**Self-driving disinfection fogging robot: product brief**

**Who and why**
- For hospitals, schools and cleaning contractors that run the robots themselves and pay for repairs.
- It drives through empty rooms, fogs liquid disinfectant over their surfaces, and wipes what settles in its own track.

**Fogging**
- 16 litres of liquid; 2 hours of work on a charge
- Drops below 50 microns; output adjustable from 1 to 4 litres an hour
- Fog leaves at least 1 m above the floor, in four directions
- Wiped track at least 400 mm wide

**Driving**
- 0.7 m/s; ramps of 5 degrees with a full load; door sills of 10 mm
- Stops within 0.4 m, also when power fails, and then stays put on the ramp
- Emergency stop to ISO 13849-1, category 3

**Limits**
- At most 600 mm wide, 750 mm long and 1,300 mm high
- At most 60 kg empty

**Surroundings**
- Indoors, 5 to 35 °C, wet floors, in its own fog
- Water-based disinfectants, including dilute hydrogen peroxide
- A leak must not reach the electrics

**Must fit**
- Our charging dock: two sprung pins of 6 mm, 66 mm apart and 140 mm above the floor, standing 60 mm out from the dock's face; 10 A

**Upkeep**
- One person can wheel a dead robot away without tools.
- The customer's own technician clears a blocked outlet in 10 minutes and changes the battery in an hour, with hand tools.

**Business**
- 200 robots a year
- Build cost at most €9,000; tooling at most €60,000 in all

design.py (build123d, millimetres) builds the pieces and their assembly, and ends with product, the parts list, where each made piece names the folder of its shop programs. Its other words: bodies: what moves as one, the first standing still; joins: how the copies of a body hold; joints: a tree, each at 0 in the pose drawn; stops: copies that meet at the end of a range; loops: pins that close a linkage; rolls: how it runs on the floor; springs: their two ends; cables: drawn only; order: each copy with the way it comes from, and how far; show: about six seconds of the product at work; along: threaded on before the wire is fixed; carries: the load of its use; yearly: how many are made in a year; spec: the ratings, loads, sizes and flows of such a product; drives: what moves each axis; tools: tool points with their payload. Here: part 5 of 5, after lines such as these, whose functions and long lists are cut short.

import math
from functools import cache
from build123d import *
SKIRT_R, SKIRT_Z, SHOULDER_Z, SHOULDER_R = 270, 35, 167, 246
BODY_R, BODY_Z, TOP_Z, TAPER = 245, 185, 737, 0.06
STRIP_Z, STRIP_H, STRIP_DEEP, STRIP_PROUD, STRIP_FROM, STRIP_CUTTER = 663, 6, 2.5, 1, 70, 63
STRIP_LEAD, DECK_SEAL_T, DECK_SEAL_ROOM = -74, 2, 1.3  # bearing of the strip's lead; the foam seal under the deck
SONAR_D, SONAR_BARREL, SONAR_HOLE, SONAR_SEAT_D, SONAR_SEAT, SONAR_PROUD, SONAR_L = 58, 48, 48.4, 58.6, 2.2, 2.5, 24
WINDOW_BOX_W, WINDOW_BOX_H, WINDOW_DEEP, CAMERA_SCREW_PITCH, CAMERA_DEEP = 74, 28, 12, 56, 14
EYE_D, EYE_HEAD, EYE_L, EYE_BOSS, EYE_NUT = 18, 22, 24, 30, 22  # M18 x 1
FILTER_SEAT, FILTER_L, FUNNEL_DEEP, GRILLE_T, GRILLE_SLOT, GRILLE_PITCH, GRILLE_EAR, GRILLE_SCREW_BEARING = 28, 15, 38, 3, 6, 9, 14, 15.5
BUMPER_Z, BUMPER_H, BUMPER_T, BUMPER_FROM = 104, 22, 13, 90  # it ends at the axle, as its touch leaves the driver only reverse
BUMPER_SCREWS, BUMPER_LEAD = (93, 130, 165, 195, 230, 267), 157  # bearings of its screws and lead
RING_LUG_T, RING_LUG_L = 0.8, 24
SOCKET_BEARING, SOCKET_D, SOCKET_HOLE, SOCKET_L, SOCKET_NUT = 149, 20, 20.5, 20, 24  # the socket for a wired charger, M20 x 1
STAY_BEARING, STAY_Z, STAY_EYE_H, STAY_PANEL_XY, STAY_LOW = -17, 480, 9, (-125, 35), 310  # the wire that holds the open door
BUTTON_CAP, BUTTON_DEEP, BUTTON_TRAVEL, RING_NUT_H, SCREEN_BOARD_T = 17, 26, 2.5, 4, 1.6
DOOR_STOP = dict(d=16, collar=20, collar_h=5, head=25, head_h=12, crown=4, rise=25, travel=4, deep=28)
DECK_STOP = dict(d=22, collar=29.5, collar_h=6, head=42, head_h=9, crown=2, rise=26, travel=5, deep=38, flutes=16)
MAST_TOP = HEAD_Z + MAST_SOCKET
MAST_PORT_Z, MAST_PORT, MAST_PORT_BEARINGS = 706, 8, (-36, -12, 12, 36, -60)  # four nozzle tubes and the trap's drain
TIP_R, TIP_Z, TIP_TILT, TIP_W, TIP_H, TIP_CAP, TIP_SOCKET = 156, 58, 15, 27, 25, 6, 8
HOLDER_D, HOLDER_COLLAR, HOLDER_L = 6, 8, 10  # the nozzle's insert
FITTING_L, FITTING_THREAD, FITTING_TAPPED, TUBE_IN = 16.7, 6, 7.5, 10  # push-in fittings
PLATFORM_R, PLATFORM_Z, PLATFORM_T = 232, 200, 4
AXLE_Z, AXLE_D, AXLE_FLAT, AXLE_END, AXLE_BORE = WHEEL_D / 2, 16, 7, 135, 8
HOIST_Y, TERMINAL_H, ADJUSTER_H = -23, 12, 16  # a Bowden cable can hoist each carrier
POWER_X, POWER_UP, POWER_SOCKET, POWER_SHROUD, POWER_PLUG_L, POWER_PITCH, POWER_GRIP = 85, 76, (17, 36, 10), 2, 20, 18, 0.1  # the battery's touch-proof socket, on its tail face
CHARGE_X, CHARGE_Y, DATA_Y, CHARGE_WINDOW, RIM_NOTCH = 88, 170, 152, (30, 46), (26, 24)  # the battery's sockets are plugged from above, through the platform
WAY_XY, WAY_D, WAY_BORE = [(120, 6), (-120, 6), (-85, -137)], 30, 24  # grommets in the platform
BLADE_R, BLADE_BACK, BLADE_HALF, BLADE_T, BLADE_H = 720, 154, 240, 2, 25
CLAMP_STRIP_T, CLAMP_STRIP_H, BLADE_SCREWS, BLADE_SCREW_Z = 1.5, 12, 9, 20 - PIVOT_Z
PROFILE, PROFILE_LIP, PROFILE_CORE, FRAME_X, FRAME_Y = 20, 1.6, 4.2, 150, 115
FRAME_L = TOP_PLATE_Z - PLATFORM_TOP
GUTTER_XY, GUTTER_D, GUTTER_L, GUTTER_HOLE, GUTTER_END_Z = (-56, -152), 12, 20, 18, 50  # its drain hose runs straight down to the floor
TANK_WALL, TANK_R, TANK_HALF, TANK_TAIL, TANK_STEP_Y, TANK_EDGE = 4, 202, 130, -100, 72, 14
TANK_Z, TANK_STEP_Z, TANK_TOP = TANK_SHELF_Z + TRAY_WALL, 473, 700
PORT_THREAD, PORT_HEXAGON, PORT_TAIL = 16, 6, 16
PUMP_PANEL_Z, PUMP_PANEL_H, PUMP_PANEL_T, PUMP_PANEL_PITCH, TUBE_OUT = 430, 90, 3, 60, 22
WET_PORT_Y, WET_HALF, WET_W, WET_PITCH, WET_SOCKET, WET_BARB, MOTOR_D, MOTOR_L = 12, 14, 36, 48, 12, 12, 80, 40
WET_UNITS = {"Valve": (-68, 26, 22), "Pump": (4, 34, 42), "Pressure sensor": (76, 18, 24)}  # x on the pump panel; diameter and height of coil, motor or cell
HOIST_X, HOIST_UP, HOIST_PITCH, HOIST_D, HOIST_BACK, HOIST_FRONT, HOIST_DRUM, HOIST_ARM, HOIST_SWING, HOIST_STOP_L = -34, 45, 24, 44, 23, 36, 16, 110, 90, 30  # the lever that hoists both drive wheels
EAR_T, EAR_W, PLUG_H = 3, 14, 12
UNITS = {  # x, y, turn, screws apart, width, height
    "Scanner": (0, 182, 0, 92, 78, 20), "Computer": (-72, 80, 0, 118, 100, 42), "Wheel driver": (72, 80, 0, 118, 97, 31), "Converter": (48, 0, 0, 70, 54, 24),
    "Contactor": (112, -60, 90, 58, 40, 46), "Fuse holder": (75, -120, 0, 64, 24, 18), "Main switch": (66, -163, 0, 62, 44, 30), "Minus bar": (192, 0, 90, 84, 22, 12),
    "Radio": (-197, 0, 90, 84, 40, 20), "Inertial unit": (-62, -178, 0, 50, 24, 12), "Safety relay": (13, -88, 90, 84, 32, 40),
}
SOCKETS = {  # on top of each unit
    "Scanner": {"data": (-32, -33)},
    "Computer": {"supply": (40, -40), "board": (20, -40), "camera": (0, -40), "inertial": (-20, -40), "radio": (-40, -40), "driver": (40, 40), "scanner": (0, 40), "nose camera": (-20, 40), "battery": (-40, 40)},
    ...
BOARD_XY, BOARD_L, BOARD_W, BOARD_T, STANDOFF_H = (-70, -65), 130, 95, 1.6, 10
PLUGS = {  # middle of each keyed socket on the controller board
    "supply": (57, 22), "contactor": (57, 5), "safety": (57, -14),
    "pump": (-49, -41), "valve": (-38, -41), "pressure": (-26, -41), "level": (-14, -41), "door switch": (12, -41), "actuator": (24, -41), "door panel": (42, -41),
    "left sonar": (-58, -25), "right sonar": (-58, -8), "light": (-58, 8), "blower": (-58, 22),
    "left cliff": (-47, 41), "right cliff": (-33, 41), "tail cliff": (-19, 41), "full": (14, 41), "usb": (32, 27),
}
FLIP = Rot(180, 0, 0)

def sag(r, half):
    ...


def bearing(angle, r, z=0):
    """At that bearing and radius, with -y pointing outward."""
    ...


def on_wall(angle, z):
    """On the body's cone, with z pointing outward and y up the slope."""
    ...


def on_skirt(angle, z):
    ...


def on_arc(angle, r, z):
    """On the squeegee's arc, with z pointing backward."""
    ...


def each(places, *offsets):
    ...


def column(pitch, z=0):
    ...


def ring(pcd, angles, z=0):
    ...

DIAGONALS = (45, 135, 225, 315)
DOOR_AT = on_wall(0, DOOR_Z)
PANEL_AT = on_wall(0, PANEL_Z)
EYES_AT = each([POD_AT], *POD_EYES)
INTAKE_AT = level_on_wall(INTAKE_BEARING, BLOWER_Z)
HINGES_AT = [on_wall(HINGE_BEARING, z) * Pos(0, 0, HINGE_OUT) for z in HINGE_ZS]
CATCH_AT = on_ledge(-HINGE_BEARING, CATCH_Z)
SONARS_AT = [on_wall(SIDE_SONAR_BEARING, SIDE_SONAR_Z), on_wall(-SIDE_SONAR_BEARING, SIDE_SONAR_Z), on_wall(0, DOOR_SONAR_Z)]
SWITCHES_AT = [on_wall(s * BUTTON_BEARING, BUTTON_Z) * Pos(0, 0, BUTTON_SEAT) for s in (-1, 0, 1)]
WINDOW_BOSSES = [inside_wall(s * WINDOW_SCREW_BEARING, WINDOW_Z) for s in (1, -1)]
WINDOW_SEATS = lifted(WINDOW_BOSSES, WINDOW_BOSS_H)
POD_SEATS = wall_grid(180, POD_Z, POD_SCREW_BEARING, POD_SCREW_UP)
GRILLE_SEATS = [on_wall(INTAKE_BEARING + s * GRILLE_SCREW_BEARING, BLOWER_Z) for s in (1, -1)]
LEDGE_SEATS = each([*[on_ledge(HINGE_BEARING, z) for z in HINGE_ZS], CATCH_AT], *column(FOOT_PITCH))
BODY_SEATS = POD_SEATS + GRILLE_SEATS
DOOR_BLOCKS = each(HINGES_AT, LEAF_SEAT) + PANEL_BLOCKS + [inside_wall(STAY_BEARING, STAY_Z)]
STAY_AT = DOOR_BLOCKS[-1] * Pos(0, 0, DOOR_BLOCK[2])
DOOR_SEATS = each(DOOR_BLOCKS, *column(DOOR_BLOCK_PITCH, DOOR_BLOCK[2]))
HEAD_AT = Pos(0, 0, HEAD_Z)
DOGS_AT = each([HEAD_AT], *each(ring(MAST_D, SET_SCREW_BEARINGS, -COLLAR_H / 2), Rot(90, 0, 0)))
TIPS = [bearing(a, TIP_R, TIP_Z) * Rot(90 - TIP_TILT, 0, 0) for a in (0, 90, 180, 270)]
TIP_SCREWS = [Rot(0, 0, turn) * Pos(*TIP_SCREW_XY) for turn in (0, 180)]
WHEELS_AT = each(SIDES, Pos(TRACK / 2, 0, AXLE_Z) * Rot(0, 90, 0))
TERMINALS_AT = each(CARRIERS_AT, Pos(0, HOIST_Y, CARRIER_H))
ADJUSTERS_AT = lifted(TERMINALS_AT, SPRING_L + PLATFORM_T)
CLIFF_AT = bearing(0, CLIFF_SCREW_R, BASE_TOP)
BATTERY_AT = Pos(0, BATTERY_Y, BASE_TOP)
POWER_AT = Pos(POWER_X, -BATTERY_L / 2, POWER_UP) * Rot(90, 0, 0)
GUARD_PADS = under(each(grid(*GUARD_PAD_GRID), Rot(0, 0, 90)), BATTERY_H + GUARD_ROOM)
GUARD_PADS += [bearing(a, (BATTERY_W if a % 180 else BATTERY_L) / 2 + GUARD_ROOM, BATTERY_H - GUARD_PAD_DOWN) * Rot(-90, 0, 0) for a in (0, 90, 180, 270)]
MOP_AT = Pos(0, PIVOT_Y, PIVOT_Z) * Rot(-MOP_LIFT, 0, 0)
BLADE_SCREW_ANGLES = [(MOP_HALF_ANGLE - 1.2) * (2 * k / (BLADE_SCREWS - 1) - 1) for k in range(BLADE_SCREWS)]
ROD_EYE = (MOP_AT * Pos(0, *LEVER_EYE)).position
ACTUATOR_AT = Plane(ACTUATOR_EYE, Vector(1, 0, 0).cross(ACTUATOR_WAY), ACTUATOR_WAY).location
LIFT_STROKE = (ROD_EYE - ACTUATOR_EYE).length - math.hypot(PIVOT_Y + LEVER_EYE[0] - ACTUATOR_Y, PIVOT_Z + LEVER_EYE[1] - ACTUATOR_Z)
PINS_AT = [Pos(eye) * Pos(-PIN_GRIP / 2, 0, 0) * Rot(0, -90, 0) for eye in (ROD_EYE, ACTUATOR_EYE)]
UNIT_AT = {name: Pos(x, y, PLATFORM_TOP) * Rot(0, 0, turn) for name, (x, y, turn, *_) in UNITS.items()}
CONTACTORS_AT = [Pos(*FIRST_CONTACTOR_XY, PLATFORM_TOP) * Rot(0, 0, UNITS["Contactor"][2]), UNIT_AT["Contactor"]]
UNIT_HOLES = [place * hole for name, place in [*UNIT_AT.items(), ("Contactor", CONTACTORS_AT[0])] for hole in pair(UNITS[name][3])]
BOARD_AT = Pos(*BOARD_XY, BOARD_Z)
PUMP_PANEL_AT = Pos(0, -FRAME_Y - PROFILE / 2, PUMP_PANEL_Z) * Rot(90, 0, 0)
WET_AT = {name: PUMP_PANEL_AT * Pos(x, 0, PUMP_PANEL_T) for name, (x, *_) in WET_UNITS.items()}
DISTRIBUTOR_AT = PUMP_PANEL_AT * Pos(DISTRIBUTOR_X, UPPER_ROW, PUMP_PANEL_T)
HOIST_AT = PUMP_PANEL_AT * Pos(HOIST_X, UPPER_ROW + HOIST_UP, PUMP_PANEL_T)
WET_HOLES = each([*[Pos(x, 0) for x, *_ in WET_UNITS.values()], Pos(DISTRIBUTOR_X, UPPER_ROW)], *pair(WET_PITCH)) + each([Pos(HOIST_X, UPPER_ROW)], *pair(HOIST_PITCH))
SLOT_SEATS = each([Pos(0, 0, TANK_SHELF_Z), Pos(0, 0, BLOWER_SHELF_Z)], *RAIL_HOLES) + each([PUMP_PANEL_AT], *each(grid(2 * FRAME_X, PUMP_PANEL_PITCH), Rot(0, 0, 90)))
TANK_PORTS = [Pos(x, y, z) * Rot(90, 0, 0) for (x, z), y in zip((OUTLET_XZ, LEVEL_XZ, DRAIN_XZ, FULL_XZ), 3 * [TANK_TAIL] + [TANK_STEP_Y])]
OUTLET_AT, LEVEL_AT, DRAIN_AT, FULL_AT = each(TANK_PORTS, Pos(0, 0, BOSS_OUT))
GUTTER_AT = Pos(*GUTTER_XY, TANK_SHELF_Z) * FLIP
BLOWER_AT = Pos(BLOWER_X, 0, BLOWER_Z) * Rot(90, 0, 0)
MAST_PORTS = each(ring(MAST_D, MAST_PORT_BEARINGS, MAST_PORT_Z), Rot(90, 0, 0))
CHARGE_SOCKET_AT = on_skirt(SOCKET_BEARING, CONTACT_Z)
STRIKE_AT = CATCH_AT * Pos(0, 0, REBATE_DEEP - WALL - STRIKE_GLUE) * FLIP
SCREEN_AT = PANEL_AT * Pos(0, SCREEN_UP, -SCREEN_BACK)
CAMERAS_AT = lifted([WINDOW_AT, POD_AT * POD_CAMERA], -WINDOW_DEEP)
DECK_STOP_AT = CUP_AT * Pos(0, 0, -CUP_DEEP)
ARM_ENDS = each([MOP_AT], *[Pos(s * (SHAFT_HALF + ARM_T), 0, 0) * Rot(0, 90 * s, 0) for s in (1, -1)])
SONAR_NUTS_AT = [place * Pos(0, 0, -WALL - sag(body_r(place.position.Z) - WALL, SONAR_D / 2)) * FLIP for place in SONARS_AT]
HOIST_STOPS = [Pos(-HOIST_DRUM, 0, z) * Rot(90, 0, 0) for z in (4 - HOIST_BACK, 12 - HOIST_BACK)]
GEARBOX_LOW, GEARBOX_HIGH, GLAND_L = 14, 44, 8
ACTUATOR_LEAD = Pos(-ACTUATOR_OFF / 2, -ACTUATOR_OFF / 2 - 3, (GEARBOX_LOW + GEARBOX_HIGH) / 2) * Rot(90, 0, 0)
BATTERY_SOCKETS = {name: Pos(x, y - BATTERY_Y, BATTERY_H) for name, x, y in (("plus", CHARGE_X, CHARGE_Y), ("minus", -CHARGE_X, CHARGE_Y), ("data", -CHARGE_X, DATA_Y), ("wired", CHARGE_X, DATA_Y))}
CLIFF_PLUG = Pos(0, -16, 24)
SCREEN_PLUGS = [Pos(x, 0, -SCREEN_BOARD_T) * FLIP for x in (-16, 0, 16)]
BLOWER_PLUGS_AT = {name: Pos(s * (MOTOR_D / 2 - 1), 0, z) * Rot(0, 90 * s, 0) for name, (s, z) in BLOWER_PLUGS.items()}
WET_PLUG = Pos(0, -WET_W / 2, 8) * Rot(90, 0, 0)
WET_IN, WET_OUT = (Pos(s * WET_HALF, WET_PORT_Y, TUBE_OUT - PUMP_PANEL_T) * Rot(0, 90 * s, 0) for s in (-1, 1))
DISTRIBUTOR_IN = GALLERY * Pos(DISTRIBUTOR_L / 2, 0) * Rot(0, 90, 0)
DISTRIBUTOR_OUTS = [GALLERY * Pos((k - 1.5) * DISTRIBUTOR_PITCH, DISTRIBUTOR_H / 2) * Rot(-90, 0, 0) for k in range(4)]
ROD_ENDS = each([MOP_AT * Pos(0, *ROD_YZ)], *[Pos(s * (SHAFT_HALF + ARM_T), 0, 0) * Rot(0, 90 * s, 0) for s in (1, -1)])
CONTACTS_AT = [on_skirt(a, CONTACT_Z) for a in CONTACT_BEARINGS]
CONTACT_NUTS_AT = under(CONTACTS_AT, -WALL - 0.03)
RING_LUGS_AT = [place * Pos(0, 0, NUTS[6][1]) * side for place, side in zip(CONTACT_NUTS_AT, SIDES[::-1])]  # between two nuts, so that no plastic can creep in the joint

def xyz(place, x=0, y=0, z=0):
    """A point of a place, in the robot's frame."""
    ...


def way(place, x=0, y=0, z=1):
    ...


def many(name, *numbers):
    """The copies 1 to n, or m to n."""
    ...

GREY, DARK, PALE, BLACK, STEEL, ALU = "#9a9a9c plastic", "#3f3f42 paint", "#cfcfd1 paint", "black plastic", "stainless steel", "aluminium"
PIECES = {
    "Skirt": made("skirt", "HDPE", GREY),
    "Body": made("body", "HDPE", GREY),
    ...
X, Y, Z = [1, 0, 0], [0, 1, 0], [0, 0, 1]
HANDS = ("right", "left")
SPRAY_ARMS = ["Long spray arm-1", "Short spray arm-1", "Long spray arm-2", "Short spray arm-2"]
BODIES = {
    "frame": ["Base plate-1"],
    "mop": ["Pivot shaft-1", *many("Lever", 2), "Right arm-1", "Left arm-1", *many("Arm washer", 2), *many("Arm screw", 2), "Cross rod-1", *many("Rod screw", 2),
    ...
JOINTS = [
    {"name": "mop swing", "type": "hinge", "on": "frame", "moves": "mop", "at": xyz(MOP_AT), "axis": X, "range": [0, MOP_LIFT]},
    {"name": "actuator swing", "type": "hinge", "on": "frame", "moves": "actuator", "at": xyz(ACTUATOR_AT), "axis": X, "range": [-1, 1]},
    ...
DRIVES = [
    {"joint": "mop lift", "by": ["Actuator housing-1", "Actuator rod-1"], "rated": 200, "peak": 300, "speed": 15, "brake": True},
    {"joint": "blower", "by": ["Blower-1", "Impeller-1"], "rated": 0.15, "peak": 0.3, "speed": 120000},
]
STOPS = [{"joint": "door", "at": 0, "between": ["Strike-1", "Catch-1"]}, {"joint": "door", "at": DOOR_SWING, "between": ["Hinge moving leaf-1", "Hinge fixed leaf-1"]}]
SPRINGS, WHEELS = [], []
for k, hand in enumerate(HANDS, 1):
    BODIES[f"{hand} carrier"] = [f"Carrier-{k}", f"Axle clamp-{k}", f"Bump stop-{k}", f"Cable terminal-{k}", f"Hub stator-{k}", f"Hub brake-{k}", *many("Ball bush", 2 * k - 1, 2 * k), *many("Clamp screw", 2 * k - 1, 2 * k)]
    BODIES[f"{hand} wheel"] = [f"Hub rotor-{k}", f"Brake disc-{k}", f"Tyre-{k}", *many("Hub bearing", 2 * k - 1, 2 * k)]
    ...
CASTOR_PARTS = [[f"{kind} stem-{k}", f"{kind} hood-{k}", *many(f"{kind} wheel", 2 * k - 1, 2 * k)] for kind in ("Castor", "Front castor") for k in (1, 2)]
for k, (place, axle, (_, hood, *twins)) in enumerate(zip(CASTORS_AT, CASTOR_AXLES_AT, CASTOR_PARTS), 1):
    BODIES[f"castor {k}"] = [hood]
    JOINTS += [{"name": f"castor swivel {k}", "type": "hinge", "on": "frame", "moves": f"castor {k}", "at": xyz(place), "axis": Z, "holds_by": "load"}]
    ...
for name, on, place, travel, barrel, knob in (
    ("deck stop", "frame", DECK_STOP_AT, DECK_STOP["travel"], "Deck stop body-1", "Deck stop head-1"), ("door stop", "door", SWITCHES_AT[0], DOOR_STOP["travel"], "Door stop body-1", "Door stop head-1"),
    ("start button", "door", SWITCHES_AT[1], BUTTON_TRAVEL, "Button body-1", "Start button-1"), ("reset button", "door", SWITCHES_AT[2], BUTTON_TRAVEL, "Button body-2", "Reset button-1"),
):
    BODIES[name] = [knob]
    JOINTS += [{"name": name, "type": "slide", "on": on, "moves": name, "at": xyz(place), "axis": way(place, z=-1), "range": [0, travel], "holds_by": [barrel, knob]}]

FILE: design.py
# Arms, nozzle inserts and the water trap are bonded with epoxy, and the door's blocks and the tray's drain with solvent cement; pads, tray, foam seals and buffers have adhesive tape.
# The bosses of tank and body are spin-welded.
JOINS = [
    *[[f"Ball bush-{n}", f"Carrier-{(n + 1) // 2}", "glue"] for n in range(1, 5)],  # retaining compound
    *[[boss, "Base plate-1", "weld"] for boss in many("Castor boss", 4)],
    *[[nut, "Pump panel-1", "press"] for nut in many("Pump nut", len(WET_HOLES))],
    *[[nut, "Battery guard-1", "press"] for nut in many("Guard nut", 4)],
    *[[f"Pivot bush-{n}", f"Pivot block-{n}", "press"] for n in (1, 2)],
    *[[lever, "Pivot shaft-1", "weld"] for lever in many("Lever", 2)],
    *[[f"Hub stator-{n}", f"Axle clamp-{n}", "clamp"] for n in (1, 2)],
    *[[buffer, "Base plate-1", "glue"] for buffer in many("Buffer", 4)],
    *[[f"E-clip-{n}", f"Clevis pin-{n}", "snap"] for n in (1, 2)],
    *[[f"Nozzle insert-{n}", f"Air cap-{n}", "glue"] for n in range(1, 5)],
    *[[arm, "Head-1", "glue"] for arm in SPRAY_ARMS],
    *[[f"Tip gasket-{n}", f"Air cap-{n}", "glue"] for n in range(1, 5)],
    *[[pad, "Battery guard-1", "glue"] for pad in many("Guard pad", len(GUARD_PADS))],
    *[[insert, "Head-1", "press"] for insert in many("Head insert", 4)],
    *[[insert, "Intake-1", "press"] for insert in many("Leg insert", 2)],
    *[[insert, "Body-1", "press"] for insert in [*many("Body insert", len(BODY_SEATS)), *many("Ledge insert", len(LEDGE_SEATS)), *many("Tail insert", 2)]],
    *[[boss, "Body-1", "weld"] for boss in many("Window boss", 2)],
    *[[f"Window insert-{n}", f"Window boss-{n}", "press"] for n in (1, 2)],
    *[[bar, "Door-1", "glue"] for bar in many("Door block", len(DOOR_BLOCKS))],
    *[[insert, f"Door block-{n // 2 + 1}", "press"] for n, insert in enumerate(many("Door insert", len(DOOR_SEATS)))],
    *[[clamp, "Intake duct-1", "clamp"] for clamp in many("Duct clamp", 2)],
    *[[boss, "Tank-1", "weld"] for boss in many("Tank boss", len(TANK_PORTS))],
    *[[f"Hinge pin-{n}", f"Hinge fixed leaf-{n}", "press"] for n in (1, 2)],
    ["Air hose-1", "Blower-1", "press"], ["Air hose-1", "Mast-1", "press"], ["Intake duct-1", "Blower-1", "press"], ["Intake duct-1", "Intake-1", "press"],
    ["Mast flange-1", "Mast-1", "weld"], ["Filler neck-1", "Tank-1", "weld"], ["Drip tray-1", "Tank shelf-1", "glue"], ["Tank pad-1", "Blower shelf-1", "glue"],
    ["Air filter-1", "Intake-1", "press"], ["Small hose clamp-1", "Air hose-1", "clamp"], ["Large hose clamp-1", "Air hose-1", "clamp"],
    ["Strike-1", "Door-1", "glue"],  # with toughened methacrylate: the door's seal pulls on it all the time
    ["Light strip-1", "Body-1", "press"], ["Tray drain-1", "Drip tray-1", "glue"], ["Deck seal-1", "Deck-1", "glue"],
    ["Door seal-1", "Door-1", "glue"], ["Intake seal-1", "Intake-1", "glue"], ["Water trap-1", "Mast-1", "glue"],
    ["Pane seal-1", "Body-1", "press"], ["Scanner pane-1", "Pane seal-1", "press"], ["Battery plug-1", "Battery-1", "press"],
]


# ---------------------------------------------------------------- cables and tubes
def cable(d, finish, *corners):
    """A run through its corners, each rounded to four diameters. A body's name holds for the corners after it."""
    body, points, bodies = "frame", [], []
    for corner in corners:
        if isinstance(corner, str):
            body = corner
        else:
            points.append(Vector(*corner))
            bodies.append(body)
    legs = [b - a for a, b in zip(points, points[1:])]
    ways = [leg.normalized() for leg in legs]
    wants = [0, *[4 * d * math.tan(math.radians(a.get_angle(b)) / 2) for a, b in zip(ways, ways[1:])], 0]
    shares = [min(1, (leg.length - 1) / max(a + b, 1)) for leg, a, b in zip(legs, wants, wants[1:])]
    through = [(bodies[0], points[0], ways[0])]
    for k in range(1, len(legs)):
        cut = wants[k] * min(shares[k - 1], shares[k])
        through += [(bodies[k], points[k] - ways[k - 1] * cut, ways[k - 1]), (bodies[k], points[k] + ways[k] * cut, ways[k])]
    through.append((bodies[-1], points[-1], ways[-1]))
    return {"d": d, "finish": finish, "through": [[on, [round(v, 2) for v in point], [round(v, 4) for v in heading]] for on, point, heading in through]}


def twin(d, *corners):
    """A red and a black lead side by side."""
    return [cable(d, finish, *[(x + s * 0.45 * d, y + s * 0.3 * d, z + s * 0.3 * d * (0 < k < len(corners) - 1)) for k, (x, y, z) in enumerate(corners)]) for s, finish in ((1, RED), (-1, MINUS))]


def socket(unit, name, place=None, aside=0):
    return xyz((place or UNIT_AT[unit]) * Pos(0, aside), *SOCKETS[unit][name], UNITS[unit][5] + PLUG_H)


def board(name):
    return xyz(BOARD_AT, *PLUGS[name], BOARD_T)


def out_of(place, start, run):
    """From a plug's back, straight out."""
    return xyz(place, z=start), xyz(place, z=start + run)


def arch(a, z, b):
    """Upright from a to the height z, across, and upright to b."""
    return a, (*a[:2], z), (*b[:2], z), b


def up_through(k, dx, dy, low):
    """A place in the platform's grommet k, entered at the height low."""
    return WAY_XY[k][0] + dx, WAY_XY[k][1] + dy, low


RED, MINUS, SIGNAL, MAINS, TUBE = "red rubber", "black rubber", "grey rubber", "orange rubber", "clear"
RISER_X, TUBE_Y = 177, -FRAME_Y - PROFILE / 2 - TUBE_OUT
WET_INS, WET_OUTS = (each(WET_AT.values(), port) for port in (WET_IN, WET_OUT))
BLOWER_LEADS = {name: xyz(BLOWER_AT * place, z=PLUG_H) for name, place in BLOWER_PLUGS_AT.items()}
STAY_END, PICK_UP_Z = xyz(PUMP_PANEL_AT, *STAY_PANEL_XY), TANK_Z + TANK_WALL + 3.1
CLIFF_LEAD, NOTCH_Y = xyz(CLIFF_AT * CLIFF_PLUG, z=PLUG_H), PLATFORM_R - sag(PLATFORM_R, CHARGE_X) - 3
BATTERY_LEADS = {name: xyz(BATTERY_AT * place, z=PLUG_H) for name, place in BATTERY_SOCKETS.items()}
WET_LEADS = {name: xyz(place * WET_PLUG, z=PLUG_H) for name, place in WET_AT.items()}
POWER_LEADS = [xyz(BATTERY_AT * POWER_AT * place, POWER_SOCKET[0] / 2) for place in column(POWER_PITCH, POWER_SOCKET[2] + POWER_PLUG_L / 2)]
SEATED = WET_SOCKET - TUBE_IN
UNDER_SCAN_Z, BEHIND_SCAN_Y = 215, 165  # the leads of bumper and wired socket keep under the scanner's beam until they are behind it


def down_to_blower(name, x, z, start):
    end = BLOWER_LEADS[name]
    return *arch(start, z, (x, end[1], end[2])), end


def drop(x, y, top, low, end):
    """Down at (x, y), and across at the height low to an upright plug."""
    return arch((x, y, top), low, end)


def drip_loop(name, dip, x, y, low):
    """Hangs lowest over the tray, and leaves it by the left shoulder for the controller board."""
    start = WET_LEADS[name]
    return start, (*start[:2], dip), (start[0] - 25, y, dip + 2), *drop(x, y, dip + 10, low, board(name.split()[0].lower()))

def from_battery(start, dx):
    """Out of the battery's plug, along its flank, to the right grommet."""
    way_up = up_through(0, dx, -4, start[2])
    return start, (way_up[0], *start[1:]), way_up


def under_scan(x, y, low):
    """Up through the platform's notch, and back under the scanner's beam."""
    return (x, y, low), (x, y, UNDER_SCAN_Z), (x, BEHIND_SCAN_Y, UNDER_SCAN_Z)


def over_hinge(start, k, low, end):
    """One of the door's leads: up in a loop that pays out as the door opens, and down between door and tray."""
    x, top = 55 + 8 * k, 395 + 8 * k
    return "door", *start, (start[1][0], start[1][1] + 2, top), "frame", (x, -189, top + 10), *drop(x, -189, top - 20, low, end)[1:]


def nozzle_tube(k):
    """In one length from the distributor to a nozzle. Its turns in the mast give 50 or more, so that the air cap draws out with its fitting."""
    outlet, start, tip, turns = DISTRIBUTOR_AT * DISTRIBUTOR_OUTS[k], MAST_PORT_BEARINGS[k], HEAD_AT * TIPS[(k + 1) % 4], 10
    spiral = [xyz(bearing(start + (450 + 90 * k - start) * n / turns, 22, 770 + 28 * n)) for n in range(turns + 1)]
    inward = [xyz(bearing(start, r, z)) for r, z in ((75, MAST_PORT_Z), (16.5, MAST_PORT_Z), (16.5, 750))]
    return cable(4, TUBE, *out_of(outlet, SEATED, 150), *inward, *spiral, xyz(tip, z=-147), xyz(tip, z=TUBE_IN - TIP_CAP - TIP_SOCKET - HOLDER_L - FITTING_L))


def bowden(k):
    """The sheath from the hoist lever, behind the pump panel and between tank and post, to its adjuster; and the bare wire on to the carrier."""
    side, start, (x, y, z) = (1, -1)[k], xyz(HOIST_AT * HOIST_STOPS[k], z=HOIST_STOP_L), xyz(ADJUSTERS_AT[k], z=ADJUSTER_H)
    return [cable(5, MINUS, start, (*start[:2], 412), (side * 124, -116, 405), (side * 172, -40, 385), (side * 172, y, 296), (x, y, 262), (x, y, z)),
            cable(2, STEEL, (x, y, z), f"{HANDS[k]} carrier", xyz(TERMINALS_AT[k], z=TERMINAL_H))]


# Rails: 24 V from the battery's plug (40 Ah; 19 A in steady work, 45 A at most) through the 50 A fuse and the main switch, on 10 mm2; every branch is 6 mm2, which that fuse guards.
#   Switched 24 V, behind two contactors in series: wheel driver (2 x 15 A, set to draw 25 A at most, and 2 x 0.5 A for the brakes) and blower (15 A). Both limit their inrush.
#   12 V, 10 A from the converter, ahead of the contactors: computer (1.3 A, and 1.2 A for scanner, cameras, radio and inertial unit) and controller board (5.1 A, fused at 7 A),
#   which feeds the safety relay.
#   5 V, 1 A from the board's regulator: the display, three sonars, three cliff sensors and the pressure sensor. The microcontroller takes 12 V.
# Stop circuit (ISO 13849 category 3): each stop button has a four-core lead, and one normally closed contact in each of the safety relay's two channels.
#   The relay's instant contacts open the board's load rail (pump, valve, actuator) and the wheel driver's second safe-stop input, which brakes at 1.5 m/s2.
#   After 0.7 s its delayed contacts drop both contactors: the blower stops and the wheels' brakes fall in. Computer and board stay on.
#   It latches: only the reset button, wired straight to it, closes it again, and only if both channels have opened and both contactors' mirror contacts have closed.
#   The bumper's normally closed contact goes straight to the wheel driver's first safe-stop input, which brakes at once and then allows only reverse.
#   The driver also trips when the wheels push with 140 N and don't turn, as when the bare tail meets something.
# Wheel motors: phases, brake, Hall sensors and encoder in one lead each, through the hollow axle to the wheel driver, which the computer commands by CAN.
#   The full robot needs 117 N on 10 degrees; the brakes hold 141 N, and the siped tyres 145 N on a wet floor (290 N, friction 0.5). The brakes stop it from 0.8 m/s in 0.18 m.
# Battery: by RS-485 the computer reads charge and temperature, and heads for the dock with 8% left. The dock port wakes on the charger's voltage without the computer,
#   and the wired socket in the skirt charges a flat robot wherever it stands.
# Board outputs: pump, valve, light strip and the contactors' coils (by way of the safety relay) on low-side transistors; actuator on two changeover relays; blower speed as PWM.
# Board inputs: sonars, cliff sensors, pressure, low level, full tank (the light strip flashes) and door switch; the start button by way of the display. USB joins board and computer.
CABLES = [
    cable(6, RED, *from_battery(POWER_LEADS[0], -4), *arch(up_through(0, -4, -4, PLATFORM_Z), 296, socket("Fuse holder", "in"))[1:]),
    cable(6, RED, *arch(socket("Fuse holder", "out"), 275, socket("Main switch", "in"))),
    cable(6, RED, *arch(socket("Main switch", "out"), 284, socket("Contactor", "in", CONTACTORS_AT[0]))),
    cable(6, RED, *arch(socket("Contactor", "out", CONTACTORS_AT[0]), 292, socket("Contactor", "in"))),
    cable(5, RED, *arch(socket("Main switch", "converter"), 296, socket("Converter", "plus"))),
    cable(5, RED, *arch(socket("Contactor", "out", aside=2.6), 283, socket("Wheel driver", "plus"))),
    cable(5, RED, *down_to_blower("plus", RISER_X, 284, socket("Contactor", "out", aside=-2.6))),
    cable(6, MINUS, *from_battery(POWER_LEADS[1], 4.5), *arch(up_through(0, 4.5, -4, PLATFORM_Z), 256, socket("Minus bar", "battery"))[1:]),
    cable(5, MINUS, *arch(socket("Minus bar", "driver"), 268, socket("Wheel driver", "minus"))),
    cable(5, MINUS, *down_to_blower("minus", RISER_X, 248, socket("Minus bar", "blower"))),
    cable(5, MINUS, *arch(socket("Minus bar", "converter"), 303, socket("Converter", "minus"))),
    # the skirt's leads lie over its rim as it is lowered, and are plugged in from above before the body goes on
    *[cable(4, colour, xyz(lug, RING_LUG_L, 0, 3), xyz(lug, RING_LUG_L + 26, 0, 3), *arch((end[0], NOTCH_Y, 175), 220, end))
      for lug, end, colour in zip(RING_LUGS_AT, (BATTERY_LEADS["plus"], BATTERY_LEADS["minus"]), (RED, MINUS))],
    *twin(2.5, *out_of(CHARGE_SOCKET_AT * FLIP, SOCKET_L, 16), *under_scan(CHARGE_X + 8, NOTCH_Y - 3, 170), (CHARGE_X, DATA_Y, UNDER_SCAN_Z), BATTERY_LEADS["wired"]),
    cable(3, SIGNAL, *out_of(on_skirt(BUMPER_LEAD, BUMPER_Z) * FLIP, 0, 35), *under_scan(CHARGE_X - 8, NOTCH_Y - 2, 165), *arch((CHARGE_X - 8, BEHIND_SCAN_Y), 265, socket("Wheel driver", "bumper"))[1:]),
    cable(3, SIGNAL, *arch(BATTERY_LEADS["data"], 272, socket("Computer", "battery"))),
    *twin(2.5, *arch(socket("Converter", "board"), 258, board("supply"))),
    *twin(2.5, *arch(socket("Converter", "computer"), 276, socket("Computer", "supply"))),
    cable(5, SIGNAL, *arch(board("safety"), 280, socket("Safety relay", "supply"))),
    *twin(2, *arch(board("contactor"), 274, socket("Safety relay", "enable"))),
    cable(4, SIGNAL, *arch(socket("Safety relay", "first coil"), 277, socket("Contactor", "coil", CONTACTORS_AT[0]))),
    cable(4, SIGNAL, *arch(socket("Safety relay", "second coil"), 276, socket("Contactor", "coil"))),
    cable(3, SIGNAL, *arch(socket("Safety relay", "driver"), 284, socket("Wheel driver", "stop"))),
    cable(7, MAINS, "right carrier", (AXLE_END, 0, AXLE_Z), (108, 0, AXLE_Z), "frame", (110, 45, 135), *arch(up_through(0, 0, 6, 178), 277, socket("Wheel driver", "right motor"))),
    cable(7, MAINS, "left carrier", (-AXLE_END, 0, AXLE_Z), (-108, 0, AXLE_Z), "frame", (-110, 45, 135), *arch(up_through(1, 0, 6, 178), 300, socket("Wheel driver", "left motor"))),
    *twin(2, *out_of(ACTUATOR_AT * ACTUATOR_LEAD, GLAND_L, 8), (-52, -137, 160), *arch(up_through(2, 4, -5, 160), 245, board("actuator"))),
    cable(3, SIGNAL, *arch(board("usb"), 271, socket("Computer", "board"))),  # its angled plug in the microcontroller's port is left out
    cable(3, SIGNAL, *arch(socket("Computer", "scanner"), 272, socket("Scanner", "data"))),
    cable(3, SIGNAL, *arch(socket("Computer", "driver"), 272, socket("Wheel driver", "data"))),
    cable(3, SIGNAL, *arch(socket("Computer", "radio"), 271, socket("Radio", "data"))),
    cable(3, SIGNAL, *arch(socket("Computer", "inertial"), 294, socket("Inertial unit", "data"))),
    cable(3, SIGNAL, xyz(CAMERAS_AT[0], z=-CAMERA_DEEP - PLUG_H), *arch(xyz(CAMERAS_AT[0], z=-CAMERA_DEEP - PLUG_H - 20), 268, (-5, -20, 290))[:3], (-72, -20, 286), (-72, 40, 286), socket("Computer", "camera")),
    # the pod's leads lie ready on the platform, and are plugged in through the pod's opening
    cable(3, SIGNAL, *out_of(CAMERAS_AT[1] * FLIP, CAMERA_DEEP + PLUG_H, 25), *arch((-40, 160, 280), 280, socket("Computer", "nose camera"))[1:]),
    *[cable(3, SIGNAL, *out_of(place * FLIP, EYE_L, 8), *arch((x, 150, 289), 289, board(name))[1:]) for place, x, name in zip(EYES_AT, (-25, -60), ("right cliff", "left cliff"))],
    cable(3, SIGNAL, *arch(CLIFF_LEAD, 135, up_through(2, -4, 2, 150))[:3], *arch(up_through(2, -4, 2, 150), 255, board("tail cliff"))[1:]),
    cable(3, SIGNAL, *down_to_blower("speed", -RISER_X, 262, board("blower"))),
    # the body's leads hang down its wall outside the posts, and are plugged in through the door
    cable(3, SIGNAL, *out_of(SONARS_AT[0] * FLIP, SONAR_L, 15), (165, -131, 612), (165, -131, 298), (140, -150, 298), *arch((-75, -130, 298), 298, board("right sonar"))[1:]),
    cable(3, SIGNAL, *out_of(SONARS_AT[1] * FLIP, SONAR_L, 15), (-165, -131, 612), (-165, -131, 250), *arch((-132, -140, 250), 250, board("left sonar"))[1:]),
    *twin(1.5, *out_of(on_wall(STRIP_LEAD, STRIP_Z) * FLIP, STRIP_DEEP, 14), (-171, -122, 630), (-171, -126, 242), (-160, -142, 242), (-137, -133, 242), *arch((-138, -66, 242), 242, board("light"))[1:]),
    *twin(2, *drip_loop("Valve", 376, -121, -134, 279)),
    *twin(2, *drip_loop("Pump", 368, -128, -160, 270)),
    cable(3, SIGNAL, *drip_loop("Pressure sensor", 372, -121, -168, 288)),
    *twin(1.5, *out_of(LEVEL_AT, PORT_HEXAGON + PLUG_H, 40), (-60, -174, 342), (-104, -172, 346), *drop(-120, -147, 346, 262, board("level"))),
    *twin(1.5, *out_of(FULL_AT, PORT_HEXAGON + PLUG_H, 15), *drop(-RISER_X, 28, 660, 255, board("full"))),
    *twin(1.5, *out_of(CATCH_AT * FLIP, 0, 16), *drop(-136, -146, 392, 253, board("door switch"))),
    cable(5, MAINS, *out_of(DECK_STOP_AT * FLIP, DECK_STOP["deep"], 40), (115, -160, 600), (141, -137, 560), (141, -137, 274), *arch((110, -104, 274), 274, socket("Safety relay", "deck stop"))[1:]),
    cable(5, MAINS, *over_hinge(out_of(SWITCHES_AT[0] * FLIP, DOOR_STOP["deep"], 20), 2, 292, socket("Safety relay", "door stop"))),
    cable(3, SIGNAL, *over_hinge(out_of(SWITCHES_AT[2] * FLIP, BUTTON_DEEP, 14), 1, 303, socket("Safety relay", "reset"))),
    cable(4, SIGNAL, *over_hinge(out_of(SCREEN_AT * SCREEN_PLUGS[2], PLUG_H, 20), 0, 290, board("door panel"))),
    *[cable(2, SIGNAL, "door", *out_of(place * FLIP, deep, 12), *out_of(SCREEN_AT * SCREEN_PLUGS[k], PLUG_H, 14)[::-1])
      for place, deep, k in ((SWITCHES_AT[1], BUTTON_DEEP, 1), (SONARS_AT[2], SONAR_L, 0))],
    # the door's stay hangs in a loop while the door is shut; a crimped stop holds it behind the pump panel
    cable(2, SIGNAL, "door", *out_of(STAY_AT, STAY_EYE_H, 8), (-58, -192, STAY_LOW), "frame", (-84, -188, STAY_LOW), (-112, -160, STAY_END[2]), (STAY_END[0], -145, STAY_END[2]), STAY_END),
    *bowden(0), *bowden(1),
    # pick-up hoses of outlet and drain, down to the tank's floor
    *[cable(6, TUBE, *out_of(port * FLIP, PORT_THREAD + WET_BARB, 25), (port.position.X, 0, PICK_UP_Z), (port.position.X / 2, 50, PICK_UP_Z)) for port in (OUTLET_AT, DRAIN_AT)],
    # liquid, in push-in fittings throughout: 6 x 4 polyethylene tube from the tank by valve, pump and pressure sensor to the distributor, all over the tray; 4 x 2.5 tubes on to the nozzles
    cable(6, TUBE, *out_of(OUTLET_AT, PORT_TAIL - TUBE_IN, 38), (-128, TUBE_Y, 395), *out_of(WET_INS[0], SEATED, 40)[::-1]),
    *[cable(6, TUBE, xyz(a, z=SEATED), xyz(b, z=SEATED)) for a, b in zip(WET_OUTS, WET_INS[1:])],
    cable(6, TUBE, *out_of(WET_OUTS[2], SEATED, 36), *out_of(DISTRIBUTOR_AT * DISTRIBUTOR_IN, SEATED, 35)[::-1]),
    *[nozzle_tube(k) for k in range(4)],
    # the trap's drain, 4 x 2, ends over the tray's outlet: by its fall alone it passes twice what the pump gives, and it bleeds 1% of the air
    cable(4, TUBE, *out_of(MAST_PORTS[4], -8, 36), (-68, -108, 680), (-68, -108, 392), *arch((*GUTTER_XY, 350), 350, (*GUTTER_XY, TANK_Z + 8))[2:]),
    # the tray's drain hose, 12 x 9: leaks and spills go past the electrics to the floor, ahead of the squeegee
    cable(GUTTER_D, TUBE, xyz(GUTTER_AT, z=GUTTER_L), (*GUTTER_XY, GUTTER_END_Z)),
]


# ---------------------------------------------------------------- order of assembly
def step(copies, heading=None, travel=30):
    copies = [copies] if isinstance(copies, str) else copies
    return {"put": copies, "from": heading, "travel": travel} if heading else {"put": copies}


def singly(copies, places, travel=20, sign=1):
    """Each copy comes along the z of its own place."""
    return [step(copy, way(place, z=sign), travel) for copy, place in zip(copies, places)]


def group(name, *steps):
    return {"group": name, "steps": list(steps)}


ABOVE, BELOW, RIGHT, LEFT, BEHIND = Z, [0, 0, -1], X, [-1, 0, 0], [0, -1, 0]
MOP_UP, MOP_BACK = way(MOP_AT), way(MOP_AT, 0, -1, 0)


def drive_unit(k):
    two, outward = (2 * k - 1, 2 * k), way(WHEELS_AT[k - 1])
    return group(f"{HANDS[k - 1]} drive", step(f"Carrier-{k}"), step(many("Ball bush", *two), BELOW, 65), step([f"Bump stop-{k}", f"Cable terminal-{k}"], ABOVE),
                 step([*[f"{name}-{k}" for name in ("Hub stator", "Hub brake", "Hub rotor", "Brake disc", "Tyre")], *many("Hub bearing", *two)], outward, 40),
                 step(f"Axle clamp-{k}", BELOW), step(many("Clamp screw", *two), BELOW, 40))


# Service: pump, valve, distributor, strainer, drain, fuse and controller board are reached through the door, the air filter behind its grille, and the nozzles from the front;
#   an air cap comes off with two screws, and brings its fitting out. Castors and wheel motors come out from below.
#   For the battery: main switch off, the leads of body and deck unplugged through the door, filler cap and four deck screws out. The body slides 165 up the mast with its deck,
#   and the skirt after it; head and intake stay on. The battery's plugs are pulled, the guard's screws come out from below, and battery and guard slide out at the nose.
ORDER = [
    step("Base plate-1"), step("Drain grommet-1", ABOVE),
    step(many("Castor boss", 2), BELOW), step(many("Castor boss", 3, 4), ABOVE),
    group("pivot", step("Pivot shaft-1"), step("Lever-1", RIGHT, 130), step("Lever-2", LEFT, 130),
          step("Pivot block-1", RIGHT), step("Pivot bush-1", RIGHT), step("Pivot block-2", LEFT), step("Pivot bush-2", LEFT),
          step("Right arm-1", RIGHT), step("Left arm-1", LEFT), *singly(many("Arm washer", 2), ARM_ENDS), *singly(many("Arm screw", 2), ARM_ENDS),
          step("Cross rod-1", MOP_BACK, 70), *singly(many("Rod screw", 2), ROD_ENDS)),
    step("@pivot", BELOW, 130), step(many("Block screw", 4), ABOVE),
    step([*many("Chassis post", 6), *many("Guide", 4)], ABOVE), step([*many("Base screw", 6), *many("Guide screw", 4)], BELOW, 18),
    *[step(castor, BELOW) for castor in CASTOR_PARTS],
    step(many("Buffer", 4), ABOVE, 135),
    drive_unit(1), step("@right drive", ABOVE, 205), drive_unit(2), step("@left drive", ABOVE, 205),
    step(many("Spring", 4), ABOVE, 60),
    group("guard", step("Battery guard-1"), step(many("Guard nut", 4), ABOVE), *singly(many("Guard pad", len(GUARD_PADS)), GUARD_PADS)),
    step("Battery-1", ABOVE, 130), step("@guard", ABOVE, 130), step(many("Guard screw", 4), BELOW), step("Battery plug-1", BEHIND, 15),
    step("Cliff sensor-1", ABOVE), step(many("Cliff screw", 2), ABOVE),
    step(["Actuator housing-1", "Actuator motor-1", "Actuator rod-1"], way(ACTUATOR_AT, z=-1), 190),
    step(many("Pin spacer", 2), BELOW), step("Clevis pin-1", LEFT, 52), step("E-clip-1", way(PINS_AT[0], -1, 0, 0), 15),
    group("platform", step("Platform-1"), step(many("Frame post", 4), ABOVE), step(many("Foot screw", 4), BELOW), step(many("Skirt bracket", 4), BELOW),
          step(many("Bracket screw", 8), BELOW), step([*many("Platform grommet", 3), "Drain grommet-2", *many("Cable adjuster", 2)], ABOVE), step(many("Actuator lug", 2), BELOW), step(many("Lug screw", 4), BELOW)),
    step("@platform", ABOVE, 70), step([*many("Platform screw", 6), *many("Guide screw", 5, 8)], ABOVE),
    step(many("Pin spacer", 3, 4), BEHIND, 110), {"put": ["Clevis pin-2"], "path": [[-55, 0, 0], [0, -30, 0], [55, 0, 0], [0, -100, 0]]}, step("E-clip-2", way(PINS_AT[1], -1, 0, 0), 15),
    step([*[f"{name}-1" for name in UNITS], "Contactor-2"], ABOVE), step(many("Unit screw", len(UNIT_HOLES)), ABOVE),
    step(many("Standoff", 6), ABOVE), step("Controller board-1", ABOVE), step(many("Board screw", 6), ABOVE),
    *[step(many("Hammer nut", *numbers), ABOVE, FRAME_L) for numbers in ((1, 4), (5, 8))],
    *[step([f"Hammer nut-{n}" for n in numbers], ABOVE, FRAME_L) for numbers in ((10, 12), (9, 11))],
    step("Tank shelf-1", ABOVE, FRAME_L), *singly(many("Slot screw", 4), SLOT_SEATS),
    group("tray", step("Drip tray-1"), step("Tray drain-1", BELOW)), step("@tray", ABOVE, FRAME_L),
    group("tank", step("Tank-1"), step("Filler neck-1", ABOVE), step(many("Tank boss", len(TANK_PORTS)), BEHIND), step(["Strainer-1", "Level switch-1", "Drain coupling-1"], BEHIND, 70)),
    step("@tank", ABOVE, FRAME_L),
    group("intake", step("Intake-1"), step(many("Leg insert", 2), BELOW), step("Intake seal-1", way(INTAKE_AT))),
    group("duct", step("Intake duct-1"), step("Duct clamp-1", Y), step("Duct clamp-2", way(INTAKE_AT)), step("@intake", way(INTAKE_AT))),
    group("blower", step("Blower shelf-1"), step("Tank pad-1", BELOW), step(many("Rubber mount", 4), ABOVE), step(many("Mount screw", 4), BELOW),
          step(["Blower-1", "Impeller-1"], ABOVE), step(many("Mount nut", 4), ABOVE, 10), step("@duct", BEHIND, 70), step(many("Leg screw", 2), BELOW)),
    step("@blower", ABOVE, 270), *singly(many("Slot screw", 5, 8), SLOT_SEATS[4:]), step("Level switch-2", BEHIND, 70),
    group("pump panel", step("Pump panel-1"), step(many("Pump nut", len(WET_HOLES)), Y), step("Distributor-1", BEHIND), step(["Hoist housing-1", "Hoist lever-1"], BEHIND),
          step([f"{name}-1" for name in WET_UNITS], BEHIND, 50), step(many("Pump screw", len(WET_HOLES)), BEHIND, 10)),
    step("@pump panel", BEHIND), step(many("Slot screw", 9, 12), BEHIND),
    group("hose", step("Air hose-1"), step("Small hose clamp-1", BELOW), step("Large hose clamp-1", ABOVE)), step("@hose", ABOVE),
    group("mast", step("Mast-1"), step("Mast flange-1", BELOW, 60), step("Water trap-1", BELOW, 75), *singly(many("Mast grommet", len(MAST_PORTS)), MAST_PORTS),
          step("Top plate-1", ABOVE, 360), step(many("Mast screw", 4), ABOVE), step(many("Mast nut", 4), BELOW)),
    step("@mast", ABOVE, 80), step(many("Top screw", 4), ABOVE),
    group("skirt", step("Skirt-1"), step(["Bumper-1", "Bumper rail-1"], Y, 60), *singly(many("Bumper screw", len(BUMPER_SCREWS)), [on_skirt(a, BUMPER_Z) for a in BUMPER_SCREWS], sign=-1),
          *singly(many("Charge contact", 2), CONTACTS_AT, 25), *[one for name in ("Contact nut", "Ring lug", "Terminal nut") for one in singly(many(name, 2), CONTACT_NUTS_AT)],
          step("Charge socket-1", way(CHARGE_SOCKET_AT)), step("Socket nut-1", way(CHARGE_SOCKET_AT, z=-1))),
    step("@skirt", ABOVE, MAST_TOP), step(many("Skirt screw", 4), ABOVE),
    group("panel", step("Control panel-1"), step(["Screen glass-1", "Screen board-1"], way(PANEL_AT, z=-1)), step(many("Screen screw", 2), way(PANEL_AT, z=-1)),
          step(["Door stop body-1", "Door stop head-1"], way(SWITCHES_AT[0]), 40), step(["Button body-1", "Start button-1"], way(SWITCHES_AT[1]), 40),
          step(["Button body-2", "Reset button-1"], way(SWITCHES_AT[2]), 40), *singly(["Door stop nut-1", *many("Button nut", 2)], SWITCHES_AT, 30, -1)),
    *[group(f"block {k}", step(f"Door block-{k}"), step(many("Door insert", 2 * k - 1, 2 * k), way(place))) for k, place in enumerate(DOOR_BLOCKS, 1)],
    group("door", step("Door-1"), *singly([f"@block {k + 1}" for k in range(len(DOOR_BLOCKS))], DOOR_BLOCKS), step("Strike-1", way(STRIKE_AT)), step("Stay eye-1", way(STAY_AT)),
          step("@panel", way(PANEL_AT, z=-1), 45), *singly(many("Hinge moving leaf", 2), DOOR_BLOCKS), *singly(many("Door screw", len(DOOR_SEATS)), DOOR_SEATS),
          step("Sonar-3", way(SONARS_AT[2])), step("Sonar nut-3", way(SONAR_NUTS_AT[2])), step("Door seal-1", way(DOOR_AT, z=-1), 60)),
    group("window", step("Window-1"), step("Camera-1", Y, 50), step(many("Camera screw", 2), Y)),
    group("body", step("Body-1"), *singly(many("Window boss", 2), WINDOW_BOSSES), *singly(many("Window insert", 2), WINDOW_SEATS), step(many("Tail insert", 2), ABOVE),
          *singly(many("Body insert", len(BODY_SEATS)), BODY_SEATS, sign=-1), *singly(many("Ledge insert", len(LEDGE_SEATS)), LEDGE_SEATS, sign=-1),
          {"put": ["Light strip-1"], "in_place": "wound"}, {"put": ["Pane seal-1"], "in_place": "wound"}, step("Scanner pane-1", Y, 60),
          *singly(many("Sonar", 2), SONARS_AT, 30), *singly(many("Sonar nut", 2), SONAR_NUTS_AT, 30), step("@window", Y), *singly(many("Window screw", 2), WINDOW_SEATS),
          *singly([*many("Hinge fixed leaf", 2), "Catch-1"], 3 * [DOOR_AT], 40), *singly(many("Body screw", len(LEDGE_SEATS)), LEDGE_SEATS),
          step("@door", way(DOOR_AT), 100), step(many("Hinge pin", 2), way(HINGES_AT[0], 0, 1, 0), 25)),
    step("@body", ABOVE, MAST_TOP - BODY_Z + 10),
    group("pod", step("Nose pod-1"), step("Camera-2", way(CAMERAS_AT[1], z=-1), 50), step(many("Camera screw", 3, 4), way(CAMERAS_AT[1], z=-1)),
          *singly(many("Front cliff nut", 2), EYES_AT, 50, -1), *singly(many("Front cliff sensor", 2), EYES_AT, 30)),
    step("@pod", Y, 60), *singly(many("Pod screw", 4), POD_SEATS, 30),
    step("Air filter-1", way(INTAKE_AT), 35), step("Intake grille-1", way(INTAKE_AT)), *singly(many("Intake screw", 2), GRILLE_SEATS),
    group("ring", step("Mast ring-1"), step("Mast O-ring-1", ABOVE), step("Ring gasket-1", ABOVE)), step("@ring", ABOVE, 350),
    group("deck", step("Deck-1"), step("Deck seal-1", BELOW), step("Neck grommet-1", ABOVE), step("Stop cup-1", ABOVE), step(many("Cup screw", 3), ABOVE), step(many("Cup nut", 3), BELOW),
          step(["Deck stop body-1", "Deck stop head-1"], ABOVE, 70), step("Deck stop nut-1", BELOW, 45)),
    step("@deck", ABOVE, 400), step([*many("Deck screw", 4), *many("Tail screw", 2)], ABOVE), step("Filler cap-1", ABOVE),
    *[group(f"insert {k}", step(f"Nozzle insert-{k}"), step(f"Outlet fitting-{k}", way(tip, z=-1))) for k, tip in enumerate(TIPS, 1)],
    *[group(f"jet {k}", step(f"Air cap-{k}"), step(f"@insert {k}", way(tip, z=-1)), step(f"Tip gasket-{k}", way(tip, z=-1), 45)) for k, tip in enumerate(TIPS, 1)],
    group("head", step("Head-1"), step(many("Head insert", 4), BELOW), *singly(SPRAY_ARMS, TIPS)),
    step("Head collar-1", ABOVE), *singly(many("Set screw", 3), DOGS_AT),
    step("Head gasket-1", ABOVE), step("@head", ABOVE),
    *[{"put": [screw], "path": [[0, 0, -30], xyz(place)]} for screw, place in zip(many("Head screw", 4), ring(2 * SKIRT_R, DIAGONALS))],
    # each tube stands out of its arm, and is plugged into its jet and tried with water in plain view before the jet goes home
    *singly([f"@jet {k}" for k in range(1, 5)], TIPS, 45), *singly(many("Tip screw", 8), each(TIPS, *TIP_SCREWS)), *singly(many("Nozzle", 4), TIPS),
    group("squeegee", step("Squeegee bar-1"), step("Blade-1", MOP_BACK), step("Clamp strip-1", MOP_BACK),
          *singly(many("Blade screw", BLADE_SCREWS), [MOP_AT * on_arc(a, BLADE_R, 0) for a in BLADE_SCREW_ANGLES]),
          step("Steady-1", MOP_UP), step(many("Steady screw", 2), MOP_UP), step(many("Sleeve", 2), MOP_UP), step(many("Sleeve screw", 2), way(MOP_AT, z=-1))),
    step("@squeegee", MOP_BACK, 90), step(many("Thumb screw", 2), MOP_UP, 45),
]

product = {
    "name": "ULV disinfection fogging robot",
    "yearly": 200,
    "pieces": PIECES,
    "bodies": BODIES,
    "joins": JOINS,
    "joints": JOINTS,
    "stops": STOPS,
    "loops": [{"between": ["actuator rod", "mop"], "at": xyz(Pos(ROD_EYE)), "axis": X}],
    "springs": SPRINGS,
    "drives": DRIVES,
    "rolls": {"along": Y, "wheels": WHEELS},
    "tools": [{"on": "Tank-1", "at": [0, 70, 450], "payload_kg": 16}],
    "carries": [{"on": ["Tank-1"], "newtons": 157}],
    "cables": CABLES,
    "order": ORDER,
    "show": [
        {"move": {"mop lift": -round(LIFT_STROKE - 0.005, 2)}, "seconds": 1.5},
        {"light": True, "seconds": 0.3},
        {"move": {"roll": 600, "blower": 3600}, "seconds": 2.5, "steady": True},
        {"move": {"mop lift": 0}, "seconds": 1.5},
        {"move": {"door": 100}, "seconds": 1},
    ],
    "spec": {"grams": 48000, "volts": 24, "watts": 470, "run_hours": 2, "flows": [
        {"of": "air", "bar": 0.12, "in": xyz(INTAKE_AT, z=-FUNNEL_DEEP), "out": xyz(HEAD_AT * TIPS[0], z=-1), "bore": 1.5},
        {"of": "water", "bar": 1, "in": xyz(DISTRIBUTOR_AT * DISTRIBUTOR_IN, z=4), "out": xyz(DISTRIBUTOR_AT * DISTRIBUTOR_OUTS[0], z=4), "bore": 1.5},
    ]},
}
